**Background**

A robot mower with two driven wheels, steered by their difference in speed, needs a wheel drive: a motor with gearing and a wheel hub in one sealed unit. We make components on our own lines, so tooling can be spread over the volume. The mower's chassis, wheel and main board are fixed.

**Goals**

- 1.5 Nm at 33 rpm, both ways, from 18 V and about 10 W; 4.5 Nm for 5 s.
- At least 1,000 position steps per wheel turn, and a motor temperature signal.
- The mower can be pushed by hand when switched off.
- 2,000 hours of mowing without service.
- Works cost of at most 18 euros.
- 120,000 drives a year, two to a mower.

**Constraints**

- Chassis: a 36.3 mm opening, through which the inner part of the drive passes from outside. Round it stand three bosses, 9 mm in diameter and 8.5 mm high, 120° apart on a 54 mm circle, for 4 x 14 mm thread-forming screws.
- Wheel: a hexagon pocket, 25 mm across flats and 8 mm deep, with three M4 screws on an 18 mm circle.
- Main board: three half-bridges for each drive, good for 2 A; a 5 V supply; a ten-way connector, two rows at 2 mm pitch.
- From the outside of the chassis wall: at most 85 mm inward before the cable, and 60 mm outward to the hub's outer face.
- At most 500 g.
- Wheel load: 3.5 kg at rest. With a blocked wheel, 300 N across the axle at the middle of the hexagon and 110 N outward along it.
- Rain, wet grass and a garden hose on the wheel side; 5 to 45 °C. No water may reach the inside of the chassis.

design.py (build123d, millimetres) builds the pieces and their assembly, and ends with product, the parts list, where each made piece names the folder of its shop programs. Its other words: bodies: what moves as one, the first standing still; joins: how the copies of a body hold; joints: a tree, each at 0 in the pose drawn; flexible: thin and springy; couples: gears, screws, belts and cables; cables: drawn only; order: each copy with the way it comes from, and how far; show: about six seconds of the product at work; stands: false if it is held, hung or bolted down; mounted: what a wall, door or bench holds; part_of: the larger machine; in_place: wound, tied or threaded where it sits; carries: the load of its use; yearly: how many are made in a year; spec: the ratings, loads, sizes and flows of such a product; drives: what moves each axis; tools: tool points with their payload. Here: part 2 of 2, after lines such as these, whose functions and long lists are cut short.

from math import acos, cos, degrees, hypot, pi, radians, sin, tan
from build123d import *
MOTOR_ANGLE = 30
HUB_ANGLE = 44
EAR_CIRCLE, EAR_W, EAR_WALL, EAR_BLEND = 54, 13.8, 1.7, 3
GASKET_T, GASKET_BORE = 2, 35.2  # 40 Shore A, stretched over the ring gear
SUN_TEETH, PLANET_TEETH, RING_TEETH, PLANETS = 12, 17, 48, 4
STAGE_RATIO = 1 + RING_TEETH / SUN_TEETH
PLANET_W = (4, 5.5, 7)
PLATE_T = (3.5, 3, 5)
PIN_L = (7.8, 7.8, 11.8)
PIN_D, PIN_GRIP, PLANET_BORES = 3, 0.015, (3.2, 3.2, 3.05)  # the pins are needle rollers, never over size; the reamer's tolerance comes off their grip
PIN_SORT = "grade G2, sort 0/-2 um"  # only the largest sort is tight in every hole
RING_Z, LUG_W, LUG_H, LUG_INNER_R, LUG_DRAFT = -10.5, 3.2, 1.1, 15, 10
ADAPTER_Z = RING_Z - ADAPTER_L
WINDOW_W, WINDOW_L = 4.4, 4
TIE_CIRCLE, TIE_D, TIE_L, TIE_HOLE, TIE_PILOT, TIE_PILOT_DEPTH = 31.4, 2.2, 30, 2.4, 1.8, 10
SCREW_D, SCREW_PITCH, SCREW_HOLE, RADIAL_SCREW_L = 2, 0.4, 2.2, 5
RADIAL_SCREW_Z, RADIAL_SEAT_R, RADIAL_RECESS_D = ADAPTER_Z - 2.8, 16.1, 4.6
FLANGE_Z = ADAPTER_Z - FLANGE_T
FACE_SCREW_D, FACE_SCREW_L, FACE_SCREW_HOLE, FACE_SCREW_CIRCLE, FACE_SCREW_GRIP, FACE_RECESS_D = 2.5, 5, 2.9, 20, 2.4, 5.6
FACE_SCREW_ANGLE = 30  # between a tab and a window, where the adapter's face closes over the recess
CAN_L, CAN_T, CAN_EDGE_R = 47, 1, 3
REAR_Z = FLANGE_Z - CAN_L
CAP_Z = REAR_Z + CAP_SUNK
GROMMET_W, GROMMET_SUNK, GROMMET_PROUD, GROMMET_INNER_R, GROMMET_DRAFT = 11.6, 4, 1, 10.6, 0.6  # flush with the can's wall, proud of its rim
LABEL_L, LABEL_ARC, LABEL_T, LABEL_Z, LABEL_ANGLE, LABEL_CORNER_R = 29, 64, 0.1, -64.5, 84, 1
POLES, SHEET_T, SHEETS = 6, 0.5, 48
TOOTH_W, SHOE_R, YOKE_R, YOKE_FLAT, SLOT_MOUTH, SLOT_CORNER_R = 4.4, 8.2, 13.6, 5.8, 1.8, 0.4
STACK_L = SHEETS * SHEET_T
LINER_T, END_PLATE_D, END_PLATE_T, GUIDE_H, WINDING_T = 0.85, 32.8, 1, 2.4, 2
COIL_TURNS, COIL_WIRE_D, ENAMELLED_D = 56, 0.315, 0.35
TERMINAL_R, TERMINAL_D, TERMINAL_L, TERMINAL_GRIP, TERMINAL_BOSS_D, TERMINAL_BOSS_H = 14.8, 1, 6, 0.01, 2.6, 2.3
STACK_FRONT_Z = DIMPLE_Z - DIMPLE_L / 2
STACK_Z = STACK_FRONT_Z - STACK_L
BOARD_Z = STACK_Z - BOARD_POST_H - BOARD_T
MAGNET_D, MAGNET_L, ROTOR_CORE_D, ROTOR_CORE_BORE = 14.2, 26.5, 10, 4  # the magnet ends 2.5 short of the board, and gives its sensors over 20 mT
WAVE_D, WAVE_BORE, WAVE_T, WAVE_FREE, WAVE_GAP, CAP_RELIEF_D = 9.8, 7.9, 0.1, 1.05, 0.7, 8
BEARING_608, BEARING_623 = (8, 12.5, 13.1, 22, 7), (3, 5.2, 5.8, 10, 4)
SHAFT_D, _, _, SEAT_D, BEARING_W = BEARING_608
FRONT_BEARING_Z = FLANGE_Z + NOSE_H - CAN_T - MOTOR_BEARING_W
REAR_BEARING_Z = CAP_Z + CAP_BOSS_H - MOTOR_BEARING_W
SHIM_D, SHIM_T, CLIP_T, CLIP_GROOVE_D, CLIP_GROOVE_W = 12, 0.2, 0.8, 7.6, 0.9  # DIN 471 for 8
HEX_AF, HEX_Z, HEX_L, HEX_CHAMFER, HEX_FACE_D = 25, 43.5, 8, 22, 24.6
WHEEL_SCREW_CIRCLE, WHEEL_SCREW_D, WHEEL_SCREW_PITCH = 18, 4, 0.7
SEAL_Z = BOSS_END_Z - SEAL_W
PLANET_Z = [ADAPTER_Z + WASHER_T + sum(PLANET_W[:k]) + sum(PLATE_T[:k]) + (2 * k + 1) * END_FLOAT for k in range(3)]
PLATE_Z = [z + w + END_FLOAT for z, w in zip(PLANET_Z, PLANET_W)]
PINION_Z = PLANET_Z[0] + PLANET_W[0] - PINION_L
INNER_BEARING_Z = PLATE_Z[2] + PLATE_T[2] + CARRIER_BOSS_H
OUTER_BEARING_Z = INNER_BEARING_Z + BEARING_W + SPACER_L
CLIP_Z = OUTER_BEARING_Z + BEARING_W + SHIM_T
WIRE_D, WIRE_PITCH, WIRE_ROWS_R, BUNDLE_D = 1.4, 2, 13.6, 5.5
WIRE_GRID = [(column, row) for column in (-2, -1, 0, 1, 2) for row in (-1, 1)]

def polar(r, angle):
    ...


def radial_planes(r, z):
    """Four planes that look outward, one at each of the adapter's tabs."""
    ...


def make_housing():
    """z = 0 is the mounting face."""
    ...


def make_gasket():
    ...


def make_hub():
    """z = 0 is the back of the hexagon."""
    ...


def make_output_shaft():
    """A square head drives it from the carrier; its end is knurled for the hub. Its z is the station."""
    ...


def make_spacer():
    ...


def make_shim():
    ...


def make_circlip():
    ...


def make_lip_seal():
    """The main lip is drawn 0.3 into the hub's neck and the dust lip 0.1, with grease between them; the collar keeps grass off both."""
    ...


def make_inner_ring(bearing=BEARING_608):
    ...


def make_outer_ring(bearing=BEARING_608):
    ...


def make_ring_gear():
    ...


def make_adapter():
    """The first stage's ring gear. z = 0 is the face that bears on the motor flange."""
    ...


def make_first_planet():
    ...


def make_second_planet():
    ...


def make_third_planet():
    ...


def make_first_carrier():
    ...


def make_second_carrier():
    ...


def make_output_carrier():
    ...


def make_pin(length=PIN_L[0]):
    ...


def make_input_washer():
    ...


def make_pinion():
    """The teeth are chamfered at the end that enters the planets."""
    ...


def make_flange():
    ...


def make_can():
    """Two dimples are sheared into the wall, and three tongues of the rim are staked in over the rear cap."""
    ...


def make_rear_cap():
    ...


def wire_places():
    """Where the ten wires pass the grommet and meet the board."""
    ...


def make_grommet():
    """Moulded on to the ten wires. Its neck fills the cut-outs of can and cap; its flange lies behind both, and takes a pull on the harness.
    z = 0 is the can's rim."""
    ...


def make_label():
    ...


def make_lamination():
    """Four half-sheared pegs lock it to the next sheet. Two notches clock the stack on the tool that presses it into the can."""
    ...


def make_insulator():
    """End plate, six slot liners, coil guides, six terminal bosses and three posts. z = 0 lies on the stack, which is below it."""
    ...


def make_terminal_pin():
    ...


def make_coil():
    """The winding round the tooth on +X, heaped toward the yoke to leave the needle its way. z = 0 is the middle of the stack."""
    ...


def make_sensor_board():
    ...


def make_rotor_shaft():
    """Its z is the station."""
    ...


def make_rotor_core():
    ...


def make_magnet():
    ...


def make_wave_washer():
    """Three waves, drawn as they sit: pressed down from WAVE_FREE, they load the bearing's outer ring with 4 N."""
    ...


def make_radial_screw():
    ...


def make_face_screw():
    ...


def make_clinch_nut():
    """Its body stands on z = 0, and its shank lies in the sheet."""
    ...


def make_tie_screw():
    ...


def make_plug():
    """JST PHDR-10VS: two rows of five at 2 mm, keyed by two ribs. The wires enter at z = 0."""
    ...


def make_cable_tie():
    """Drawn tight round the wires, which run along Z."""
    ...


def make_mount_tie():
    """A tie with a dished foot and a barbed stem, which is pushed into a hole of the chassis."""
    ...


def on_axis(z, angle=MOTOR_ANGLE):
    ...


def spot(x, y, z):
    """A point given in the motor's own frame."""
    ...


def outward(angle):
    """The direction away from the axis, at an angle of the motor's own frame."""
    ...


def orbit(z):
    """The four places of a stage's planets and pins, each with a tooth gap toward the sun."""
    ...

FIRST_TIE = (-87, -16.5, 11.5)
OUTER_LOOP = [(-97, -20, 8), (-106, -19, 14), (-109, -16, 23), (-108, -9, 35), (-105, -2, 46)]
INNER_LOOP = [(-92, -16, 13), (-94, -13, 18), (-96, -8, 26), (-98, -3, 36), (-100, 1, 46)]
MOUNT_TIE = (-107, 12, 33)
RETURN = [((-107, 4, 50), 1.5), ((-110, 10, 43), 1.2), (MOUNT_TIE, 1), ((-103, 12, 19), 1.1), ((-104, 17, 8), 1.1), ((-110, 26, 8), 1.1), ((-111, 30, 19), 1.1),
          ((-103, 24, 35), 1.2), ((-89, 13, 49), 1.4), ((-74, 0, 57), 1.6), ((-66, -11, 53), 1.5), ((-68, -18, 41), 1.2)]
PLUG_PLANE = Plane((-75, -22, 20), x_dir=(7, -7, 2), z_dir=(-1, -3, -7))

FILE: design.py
# In the order of WIRE_GRID: signal, colour, and how far the wire bows from the inner loop to the outer
WIRES = [("V", "#2c3a9c", 1), ("Hall B", "#5a3c8c", 1), ("W", "#d8c23a", 0.8), ("Hall C", "#8a8d92", 1.2), ("NTC 1", "#d9822b", 0.95),
         ("+5V", "#c0392b", 1), ("NTC 2", "#6b4a32", 1), ("Hall A", "#f0f0f0", 0.2), ("U", "#1f6b5c", 0), ("GND", "#1c1c1e", 0)]
BUNDLE = {0: (0, 0.7), 1: (0.85, 1.8), 2: (1.9, 0.75)}  # a wire's place in the round bundle, by its column


def wire_way(index):
    """Points and directions of one wire, from its pad on the board to its contact in the plug."""
    (column, row), (x, y), bow = WIRE_GRID[index], wire_places()[index], WIRES[index][2]
    loop = [(Vector(inner) + (Vector(outer) - Vector(inner)) * bow, 1.3) for inner, outer in zip(INNER_LOOP, OUTER_LOOP)]
    middle = [(spot(0, WIRE_ROWS_R, REAR_Z), 1), (Vector(FIRST_TIE), 1), *loop, *((Vector(p), spread) for p, spread in RETURN), (PLUG_PLANE.origin, 1)]
    way = [(spot(x, y, z), Vector(-1, 0, 0)) for z in (BOARD_Z, REAR_Z - GROMMET_PROUD - 0.5)]
    across, (u, v) = Vector(outward(0)), BUNDLE[abs(column)]
    for (before, _), (here, spread), (after, _) in zip(middle, middle[1:], middle[2:]):
        along = ((after - here).normalized() + (here - before).normalized()).normalized()
        across = (across - along * across.dot(along)).normalized()
        way.append((here + (across * (u if column > 0 else -u) + across.cross(along) * (v * row)) * spread, along))
    side = 1 if across.dot(PLUG_PLANE.x_dir) > 0 else -1
    way += [(PLUG_PLANE.from_local_coords((side * column * WIRE_PITCH, -side * row * WIRE_PITCH / 2, z)), PLUG_PLANE.z_dir) for z in (-3, 3)]
    return [["frame", list(point), list(direction)] for point, direction in way]


def tie_place(before, here, after, toward):
    along = ((Vector(after) - Vector(here)).normalized() + (Vector(here) - Vector(before)).normalized()).normalized()
    return Plane(here, x_dir=Vector(toward) - along * along.dot(Vector(toward)), z_dir=along).location


def coil_lead(k):
    """From the rear of coil k over its guide to the terminal pin that the winder wraps it on."""
    angle, guide_z = 360 * k / POLES, STACK_Z - END_PLATE_T - GUIDE_H
    return [["frame", list(spot(*polar(r, angle), guide_z - rise)), outward(angle)] for r, rise in ((YOKE_R - 2, 0.1), (TERMINAL_R - TERMINAL_D / 2, 0.6))]


def coil_link(k):
    """From the front of coil 2k half round the stator to the opposite coil of its phase."""
    r, z = SHOE_R + 1.8 + k, STACK_FRONT_Z + END_PLATE_T + WINDING_T
    way = [(120 * k + step, z + (0.1 if step in (0, 180) else 0.8)) for step in range(0, 181, 30)]
    return [["frame", list(spot(*polar(r, angle), z)), outward(angle + 90)] for angle, z in way]


if __name__ == "__main__":
    inner_608, outer_608, inner_623, outer_623 = make_inner_ring(), make_outer_ring(), make_inner_ring(BEARING_623), make_outer_ring(BEARING_623)
    first_planet, second_planet, third_planet = make_first_planet(), make_second_planet(), make_third_planet()
    short_pin, long_pin, clinch_nut = make_pin(), make_pin(PIN_L[2]), make_clinch_nut()
    radial_screw, face_screw, tie_screw = make_radial_screw(), make_face_screw(), make_tie_screw()
    lamination, insulator, coil, terminal_pin = make_lamination(), make_insulator(), make_coil(), make_terminal_pin()
    output_bearings, motor_bearings = (INNER_BEARING_Z, OUTER_BEARING_Z), (FRONT_BEARING_Z, REAR_BEARING_Z)
    assembly = Compound(children=[
        on_axis(0, 0) * make_housing(),  # Housing-1
        on_axis(-GASKET_T, 0) * make_gasket(),  # Gasket-1
        *[on_axis(z) * outer_608 for z in output_bearings],  # Output bearing outer
        *[on_axis(z) * inner_608 for z in output_bearings],  # Output bearing inner
        on_axis(INNER_BEARING_Z + BEARING_W) * make_spacer(),  # Spacer-1
        on_axis(0) * make_output_shaft(),  # Output shaft-1
        on_axis(CLIP_Z - SHIM_T) * make_shim(),  # Shim-1
        on_axis(CLIP_Z) * make_circlip(),  # Circlip-1
        on_axis(SEAL_Z) * make_lip_seal(),  # Lip seal-1
        on_axis(HEX_Z, HUB_ANGLE) * make_hub(),  # Hub-1
        on_axis(RING_Z) * make_ring_gear(),  # Ring gear-1
        on_axis(ADAPTER_Z) * make_adapter(),  # Adapter-1
        *[on_axis(ADAPTER_Z + WINDOW_L, MOTOR_ANGLE + angle) * Location((TIE_CIRCLE / 2, 0, 0), (180, 0, 0)) * tie_screw for angle in range(45, 360, 90)],  # Tie screw
        on_axis(PLATE_Z[0]) * make_first_carrier(),  # First carrier-1
        on_axis(PLATE_Z[1]) * make_second_carrier(),  # Second carrier-1
        on_axis(PLATE_Z[2]) * make_output_carrier(),  # Output carrier-1
        *[place * short_pin for stage in (0, 1) for place in orbit(PLATE_Z[stage] + PLATE_T[stage] - PIN_L[stage])],  # Short pin
        *[place * long_pin for place in orbit(PLATE_Z[2] + PLATE_T[2] - PIN_L[2])],  # Long pin
        *[place * first_planet for place in orbit(PLANET_Z[0])],  # First planet
        *[place * second_planet for place in orbit(PLANET_Z[1])],  # Second planet
        *[place * third_planet for place in orbit(PLANET_Z[2])],  # Third planet
        on_axis(ADAPTER_Z) * make_input_washer(),  # Input washer-1
        on_axis(PINION_Z) * make_pinion(),  # Pinion-1
        on_axis(FLANGE_Z) * make_flange(),  # Motor flange-1
        *[on_axis(0) * plane.location * radial_screw for plane in radial_planes(RADIAL_SEAT_R, RADIAL_SCREW_Z)],  # Radial screw
        *[on_axis(FLANGE_Z + FACE_SCREW_GRIP, MOTOR_ANGLE + angle) * Pos(FACE_SCREW_CIRCLE / 2, 0) * face_screw for angle in (FACE_SCREW_ANGLE, FACE_SCREW_ANGLE + 180)],  # Face screw
        *[on_axis(FLANGE_Z - CAN_T, MOTOR_ANGLE + angle) * Location((FACE_SCREW_CIRCLE / 2, 0, 0), (180, 0, 0)) * clinch_nut for angle in (FACE_SCREW_ANGLE, FACE_SCREW_ANGLE + 180)],  # Clinch nut
        on_axis(FLANGE_Z) * make_can(),  # Can-1
        on_axis(LABEL_Z, LABEL_ANGLE) * make_label(),  # Label-1
        *[on_axis(STACK_FRONT_Z - (k + 1) * SHEET_T) * lamination for k in range(SHEETS)],  # Lamination
        on_axis(STACK_FRONT_Z) * insulator,  # Insulator-1
        on_axis(STACK_Z) * Rot(0, 180, 0) * insulator,  # Insulator-2
        *[on_axis(STACK_Z + STACK_L / 2, MOTOR_ANGLE + 360 * k / POLES) * coil for k in range(POLES)],  # Coil
        *[on_axis(STACK_Z - END_PLATE_T - TERMINAL_L, MOTOR_ANGLE + 360 * k / POLES) * Pos(TERMINAL_R, 0) * terminal_pin for k in range(POLES)],  # Terminal pin
        on_axis(BOARD_Z) * make_sensor_board(),  # Sensor board-1
        on_axis(0) * make_rotor_shaft(),  # Rotor shaft-1
        on_axis(STACK_Z) * make_rotor_core(),  # Rotor core-1
        on_axis(STACK_FRONT_Z - MAGNET_L) * make_magnet(),  # Magnet-1
        *[on_axis(z) * outer_623 for z in motor_bearings],  # Motor bearing outer
        *[on_axis(z) * inner_623 for z in motor_bearings],  # Motor bearing inner
        on_axis(REAR_BEARING_Z - WAVE_GAP) * make_wave_washer(),  # Wave washer-1
        on_axis(CAP_Z) * make_rear_cap(),  # Rear cap-1
        on_axis(REAR_Z) * make_grommet(),  # Grommet-1
        tie_place(spot(0, WIRE_ROWS_R, REAR_Z), FIRST_TIE, OUTER_LOOP[0], (-1, 2, 0)) * make_cable_tie(),  # Cable tie-1
        tie_place(RETURN[1][0], MOUNT_TIE, RETURN[3][0], (2, -1, 2)) * make_mount_tie(),  # Mount tie-1
        PLUG_PLANE.location * make_plug(),  # Plug-1
    ])


def copies(name, first, last):
    return [f"{name}-{k}" for k in range(first, last + 1)]


def made(name, material, finish, **more):
    return {name: {"folder": name.lower().replace(" ", "_"), "material": material, "finish": finish, **more}}


def put(names, side, travel):
    """A step of the assembly along the axis: side 1 from the wheel's end, -1 from the motor's."""
    return {"put": names if isinstance(names, list) else [names], "from": [side, 0, 0], "travel": travel}


def hinge(name, on, moves, at):
    return {"name": name, "type": "hinge", "on": on, "moves": moves, "at": list(at), "axis": [1, 0, 0]}


# A stage: its planets, its carrier's body and joint, its pins, its ring, and its sun with the joint that this turns on
STAGES = [("First planet", "first carrier", "first carrier", copies("Short pin", 1, 4), "Adapter-1", "Pinion-1", "rotor"),
          ("Second planet", "second carrier", "second carrier", copies("Short pin", 5, 8), "Ring gear-1", "First carrier-1", "first carrier"),
          ("Third planet", "output", "wheel", copies("Long pin", 1, 4), "Ring gear-1", "Second carrier-1", "second carrier")]
CARRIERS = ["First carrier-1", "Second carrier-1", "Output carrier-1"]
PLANET_RATIO = -RING_TEETH / PLANET_TEETH
SHEET_NAMES = copies("Lamination", 1, SHEETS)
TERMINALS = copies("Terminal pin", 1, POLES)

product = {
    "name": "Robot mower wheel drive",
    "part_of": "robot mower",
    "yearly": 120000,
    "pieces": {
        **made("Housing", "PBT-GF30", "#3f4144 plastic"),
        **made("Gasket", "rubber CR", "#3a3b3d rubber"),
        **made("Hub", "aluminium 6061-T6", "aluminium", threads=[{"male": False, "d": WHEEL_SCREW_D, "pitch": WHEEL_SCREW_PITCH, "from": [*polar(WHEEL_SCREW_CIRCLE / 2, a), HEX_L], "to": [*polar(WHEEL_SCREW_CIRCLE / 2, a), 0]} for a in (0, 120, 240)]),
        **made("Output shaft", "bolt steel 23MnB4", "steel"),
        **made("Spacer", "sintered steel", "steel"),
        **made("Ring gear", "sintered steel", "#c4b29b steel"),
        **made("Adapter", "PBT-GF30", "#43474b plastic"),
        **made("First carrier", "sintered steel", "steel"),
        **made("Second carrier", "sintered steel", "steel"),
        **made("Output carrier", "sintered steel", "steel"),
        **made("First planet", "acetal (POM)", "#f1eee2 plastic"),
        **made("Second planet", "acetal (POM)", "#f1eee2 plastic"),
        **made("Third planet", "sintered steel", "steel"),
        **made("Input washer", "stainless steel 430", "stainless steel"),
        **made("Pinion", "alloy steel 42CrMo4", "steel"),
        **made("Motor flange", "zinc", "zinc"),
        **made("Can", "steel DC01", "zinc steel", set=True),
        **made("Lamination", "electrical steel M400-50A", "steel"),
        **made("Insulator", "PA6", "#e6e0c8 plastic"),
        **made("Sensor board", "FR4", "green"),
        **made("Rotor shaft", "stainless steel 420", "stainless steel"),
        **made("Rotor core", "sintered steel", "steel"),
        **made("Rear cap", "zinc", "zinc"),
        **made("Grommet", "TPE", "black rubber"),
        "Output bearing outer": {"bought": "BEARING 608-2RS", "grams": 8.5},
        "Output bearing inner": {"bought": "BEARING 608-2RS", "grams": 3.5},
        "Motor bearing outer": {"bought": "BEARING 623-2RS"},
        "Motor bearing inner": {"bought": "BEARING 623-2RS"},
        "Wave washer": {"bought": f"bearing preload wave washer {WAVE_BORE} x {WAVE_D} x {WAVE_T}, free height {WAVE_FREE}", "material": "spring steel", "finish": "steel", "flexible": True},
        # Radial and face screws come with a locking patch on the thread
        "Radial screw": {"bought": f"ISO7045 M{SCREW_D}x{RADIAL_SCREW_L}", "finish": "blackened steel"},
        "Face screw": {"bought": f"ISO7045 M{FACE_SCREW_D}x{FACE_SCREW_L}"},
        "Clinch nut": {"bought": f"CLINCH M{FACE_SCREW_D}"},
        "Tie screw": {"bought": f"TAPPING {TIE_D}x{TIE_L}", "finish": "blackened steel"},
        "Short pin": {"bought": f"DIN 5402 hardened and ground needle roller {PIN_D} x {PIN_L[0]}, {PIN_SORT}", "material": "bearing steel 100Cr6", "finish": "steel"},
        "Long pin": {"bought": f"DIN 5402 hardened and ground needle roller {PIN_D} x {PIN_L[2]}, {PIN_SORT}", "material": "bearing steel 100Cr6", "finish": "steel"},
        "Terminal pin": {"bought": f"tinned brass terminal pin {TERMINAL_D} x {TERMINAL_L}, knurled foot", "material": "brass C260", "finish": "tin"},  # the knurl isn't drawn
        "Shim": {"bought": "shim ring 8 x 12 x 0.2", "material": "spring steel", "finish": "steel"},  # 0.1 or 0.3 where the shaft's end play asks for it
        "Circlip": {"bought": "DIN 471 circlip 8 x 0.8", "material": "spring steel", "finish": "blackened steel", "flexible": True},
        "Lip seal": {"bought": "shaft lip seal 12 x 22 x 4 with dust lip and collar, NBR", "material": "rubber NBR", "finish": "black rubber", "grams": 2},
        "Coil": {"bought": f"enamelled copper winding wire {COIL_WIRE_D}, class 155, {COIL_TURNS} turns", "material": "copper", "finish": "copper", "grams": 2.7},
        "Magnet": {"bought": "bonded NdFeB ring magnet 14.2 x 10.1 x 26.5, 4 poles, Br 0.68 T", "material": "NdFeB", "finish": "#2e2e30 paint", "grams": 12.4},
        "Label": {"bought": "self-adhesive polyester label 29 x 20", "material": "PET", "finish": "white plastic", "grams": 0.1},
        "Cable tie": {"bought": "cable tie 2.5", "material": "PA6", "finish": "#efece2 plastic", "grams": 0.2},
        "Mount tie": {"bought": "push-mount cable tie 2.5, for a 5 mm hole", "material": "PA6", "finish": "#efece2 plastic", "grams": 0.6},
        "Plug": {"bought": "plug JST PHDR-10VS with crimp contacts, 3 A", "material": "PA6", "finish": "#f3efe2 plastic", "grams": 0.8},
    },
    "bodies": {
        "frame": ["Housing-1"],
        "output": ["Output shaft-1", "Output carrier-1", "Hub-1", "Spacer-1", "Shim-1", "Circlip-1", *copies("Output bearing inner", 1, 2), *STAGES[2][3]],
        "second carrier": ["Second carrier-1", *STAGES[1][3]],
        "first carrier": ["First carrier-1", *STAGES[0][3]],
        "rotor": ["Rotor shaft-1", "Rotor core-1", "Magnet-1", "Pinion-1", *copies("Motor bearing inner", 1, 2)],
        **{f"{planets.lower()} {k}": [f"{planets}-{k}"] for planets, *_ in STAGES for k in range(1, PLANETS + 1)},
    },
    "joins": [
        *([ring, "Housing-1", "press"] for ring in copies("Output bearing outer", 1, 2)),
        *([ring, "Output shaft-1", "press"] for ring in copies("Output bearing inner", 1, 2)),  # ground to k5, drawn at the nominal size
        ["Lip seal-1", "Housing-1", "press"],
        ["Ring gear-1", "Housing-1", "press"],
        ["Gasket-1", "Ring gear-1", "press"],  # only stretched over it by 2%, to stay on until the mower's screws clamp it
        ["Hub-1", "Output shaft-1", "press"],  # on a knurl, wet with a compound that seals its grooves
        ["Output carrier-1", "Output shaft-1", "press"],
        *([pin, carrier, "press"] for stage, carrier in zip(STAGES, CARRIERS) for pin in stage[3]),
        ["Pinion-1", "Rotor shaft-1", "press"],
        ["Rotor core-1", "Rotor shaft-1", "glue"],
        ["Magnet-1", "Rotor core-1", "glue"],
        *([ring, "Rotor shaft-1", "press"] for ring in copies("Motor bearing inner", 1, 2)),  # ground to j5, drawn at the nominal size
        # Retaining compound, which sets once the wave washer has given the preload
        ["Motor bearing outer-1", "Can-1", "glue"],
        ["Motor bearing outer-2", "Rear cap-1", "glue"],
        *([nut, "Can-1", "press"] for nut in copies("Clinch nut", 1, 2)),
        *([sheet, "Can-1", "press"] for sheet in SHEET_NAMES),
        *([a, b, "press"] for a, b in zip(SHEET_NAMES, SHEET_NAMES[1:])),  # peg in pit
        *([coil_name, end, "tie"] for coil_name in copies("Coil", 1, POLES) for end in copies("Insulator", 1, 2)),  # wound tight on them
        ["Sensor board-1", "Insulator-2", "glue"],
        *([pin, "Insulator-2", "press"] for pin in TERMINALS),
        *([pin, "Sensor board-1", "solder"] for pin in TERMINALS),
        ["Can-1", "Rear cap-1", "stake"],
        ["Label-1", "Can-1", "glue"],
    ],
    "joints": [
        hinge("wheel", "frame", "output", spot(0, 0, OUTER_BEARING_Z)),
        # The two middle carriers have no bearing: they float on their meshes, in 2.5 g of grease that isn't drawn
        hinge("second carrier", "frame", "second carrier", spot(0, 0, PLATE_Z[1])),
        hinge("first carrier", "frame", "first carrier", spot(0, 0, PLATE_Z[0])),
        hinge("rotor", "frame", "rotor", spot(0, 0, FRONT_BEARING_Z)),
        *(hinge(f"{planets.lower()} {k}", body, f"{planets.lower()} {k}", place.position)
          for (planets, body, *_), z, w in zip(STAGES, PLANET_Z, PLANET_W) for k, place in enumerate(orbit(z + w / 2), 1)),
    ],
    "couples": [
        couple for planets, _, joint, _, ring, sun, sun_joint in STAGES[::-1] for couple in (
            *({"follows": f"{planets.lower()} {k}", "drive": joint, "ratio": PLANET_RATIO, "between": [f"{planets}-{k}", ring]} for k in range(1, PLANETS + 1)),
            {"follows": sun_joint, "drive": f"{planets.lower()} 1", "ratio": STAGE_RATIO / PLANET_RATIO, "between": [sun, f"{planets}-1"]})
    ],
    # The motor has 3.5 ohms and gives 31 mN m an ampere: 16.5 mN m at 4,125 rpm and 0.62 A, 50 mN m at the limit of 1.7 A. Three stages pass 73% of it.
    "drives": [{"joint": "wheel", "by": ["Coil-1", "Magnet-1"], "rated": 1.5, "peak": 4.5, "speed": 198, "brake": False}],
    "tools": [{"on": "Hub-1", "at": list(spot(0, 0, HEX_Z + HEX_L / 2)), "payload_kg": 3.5}],
    # Supply rails, both from the mower's main board through the plug:
    #   18 V from the lithium pack, 0.62 A rated and 1.7 A at the peak, through the mower's fuse and its three-phase bridge, which limits the current and which the stop button cuts;
    #   5 V, 15 mA, for the sensors.
    # Motor: phases U, V and W (0.2 mm2 each), in star on the sensor board. Encoder: Hall A, B and C, to three inputs of the main board.
    # Motor temperature, taken on the board: NTC 1 and 2, to an analogue input. The drive has no brake, fan or stop button of its own.
    "cables": [
        *({"d": WIRE_D, "finish": f"{colour} plastic", "through": wire_way(k)} for k, (_, colour, _) in enumerate(WIRES)),
        *({"d": ENAMELLED_D, "finish": "copper", "through": coil_lead(k)} for k in range(POLES)),
        *({"d": ENAMELLED_D, "finish": "copper", "through": coil_link(k)} for k in range(3)),
    ],
    "order": [
        {"put": ["Housing-1"]},
        put(["Output bearing outer-1", "Output bearing inner-1"], -1, 25),
        {"group": "output shaft", "steps": [{"put": ["Output shaft-1"]}, put("Output carrier-1", -1, 10), put(STAGES[2][3], -1, 10)]},
        put("@output shaft", -1, 60),  # a sleeve through the shoulder's bore backs up the inner ring
        put("Spacer-1", 1, 40),
        put(["Output bearing outer-2", "Output bearing inner-2"], 1, 35),  # pressed by both rings, until the inner one meets the spacer
        put("Shim-1", 1, 25),
        put("Circlip-1", 1, 25),
        put("Lip seal-1", 1, 25),
        put("Hub-1", 1, 25),
        put("Ring gear-1", -1, 15),
        # Each gear is fed in on a light spring while the hub is turned slowly, until its teeth drop into mesh.
        put(copies("Third planet", 1, PLANETS), -1, 20),
        {"group": "second stage", "steps": [{"put": ["Second carrier-1"]}, put(STAGES[1][3], -1, 10)]},
        put("@second stage", -1, 20),
        put(copies("Second planet", 1, PLANETS), -1, 10),
        {"group": "first stage", "steps": [{"put": ["First carrier-1"]}, put(STAGES[0][3], -1, 10)]},
        put("@first stage", -1, 10),
        put("Adapter-1", -1, 15),
        put(copies("Tie screw", 1, 4), -1, 45),
        put(copies("First planet", 1, PLANETS), -1, 15),
        put("Input washer-1", -1, 10),
        put("Gasket-1", -1, 30),
        # The stack builds up in the stamping die, and is handled as one piece from there on.
        {"group": "stack", "steps": [{"put": SHEET_NAMES[:1]}, *(put(sheet, -1, 2) for sheet in SHEET_NAMES[1:])]},
        {"group": "stator", "steps": [
            {"put": ["@stack"]},
            put("Insulator-1", 1, 15),
            put("Insulator-2", -1, 15),
            put(TERMINALS, -1, 5),
            {"put": copies("Coil", 1, POLES), "in_place": "wound"}]},
        {"group": "rotor", "steps": [
            {"put": ["Rotor shaft-1"]},
            put("Rotor core-1", -1, 40),
            put("Magnet-1", -1, 40),
            put(["Motor bearing outer-1", "Motor bearing inner-1"], 1, 15)]},
        {"group": "cap", "steps": [{"put": ["Rear cap-1"]}, put("Wave washer-1", 1, 8)]},
        {"group": "motor", "steps": [
            {"put": ["Can-1"]},
            put(copies("Clinch nut", 1, 2), -1, 50),
            put("@stator", -1, 50),  # pressed to the two dimples
            put("@rotor", -1, 65),  # drawn in by a collet through the can's nose, which holds it clear of the teeth
            put("Pinion-1", 1, 10),  # pressed on while the shaft's rear end is still free to be supported
            put(["Sensor board-1", "Grommet-1", "Plug-1"], -1, 15),  # the finished, tested harness; the board is then soldered to the six pins
            put(["Motor bearing outer-2", "Motor bearing inner-2"], -1, 10),
            put("@cap", -1, 10),
            put("Motor flange-1", 1, 15),
            put(copies("Face screw", 1, 2), 1, 12)]},
        put("@motor", -1, 15),
        *({"put": [f"Radial screw-{k}"], "from": outward(angle), "travel": 8} for k, angle in enumerate(range(0, 360, 90), 1)),
        {"put": ["Label-1"], "from": outward(LABEL_ANGLE + LABEL_ARC / 2 - MOTOR_ANGLE), "travel": 8},
        {"put": ["Cable tie-1", "Mount tie-1"], "in_place": "tied"},
    ],
    "show": [{"move": {"wheel": 360}, "seconds": 3}, {"move": {"wheel": 270}, "seconds": 1}, {"move": {"wheel": 540}, "seconds": 2.5}],
    "stands": False,
    "mounted": ["Housing-1", "Gasket-1"],  # three screws of the mower clamp both to its chassis wall
    "carries": [{"on": ["Hub-1"], "newtons": 300, "way": [0, 0, 1]}],
    "spec": {
        "grams": 425,
        "volts": 18,
        "watts": 10,
        "mates": [["Housing-1", f"PCD {EAR_CIRCLE}"], ["Hub-1", f"M{WHEEL_SCREW_D}"]],
        "loads": [{"joint": "wheel", "newton_metres": 4.5}, {"on": "Hub-1", "newtons": 110, "way": [1, 0, 0]}],
    },
}
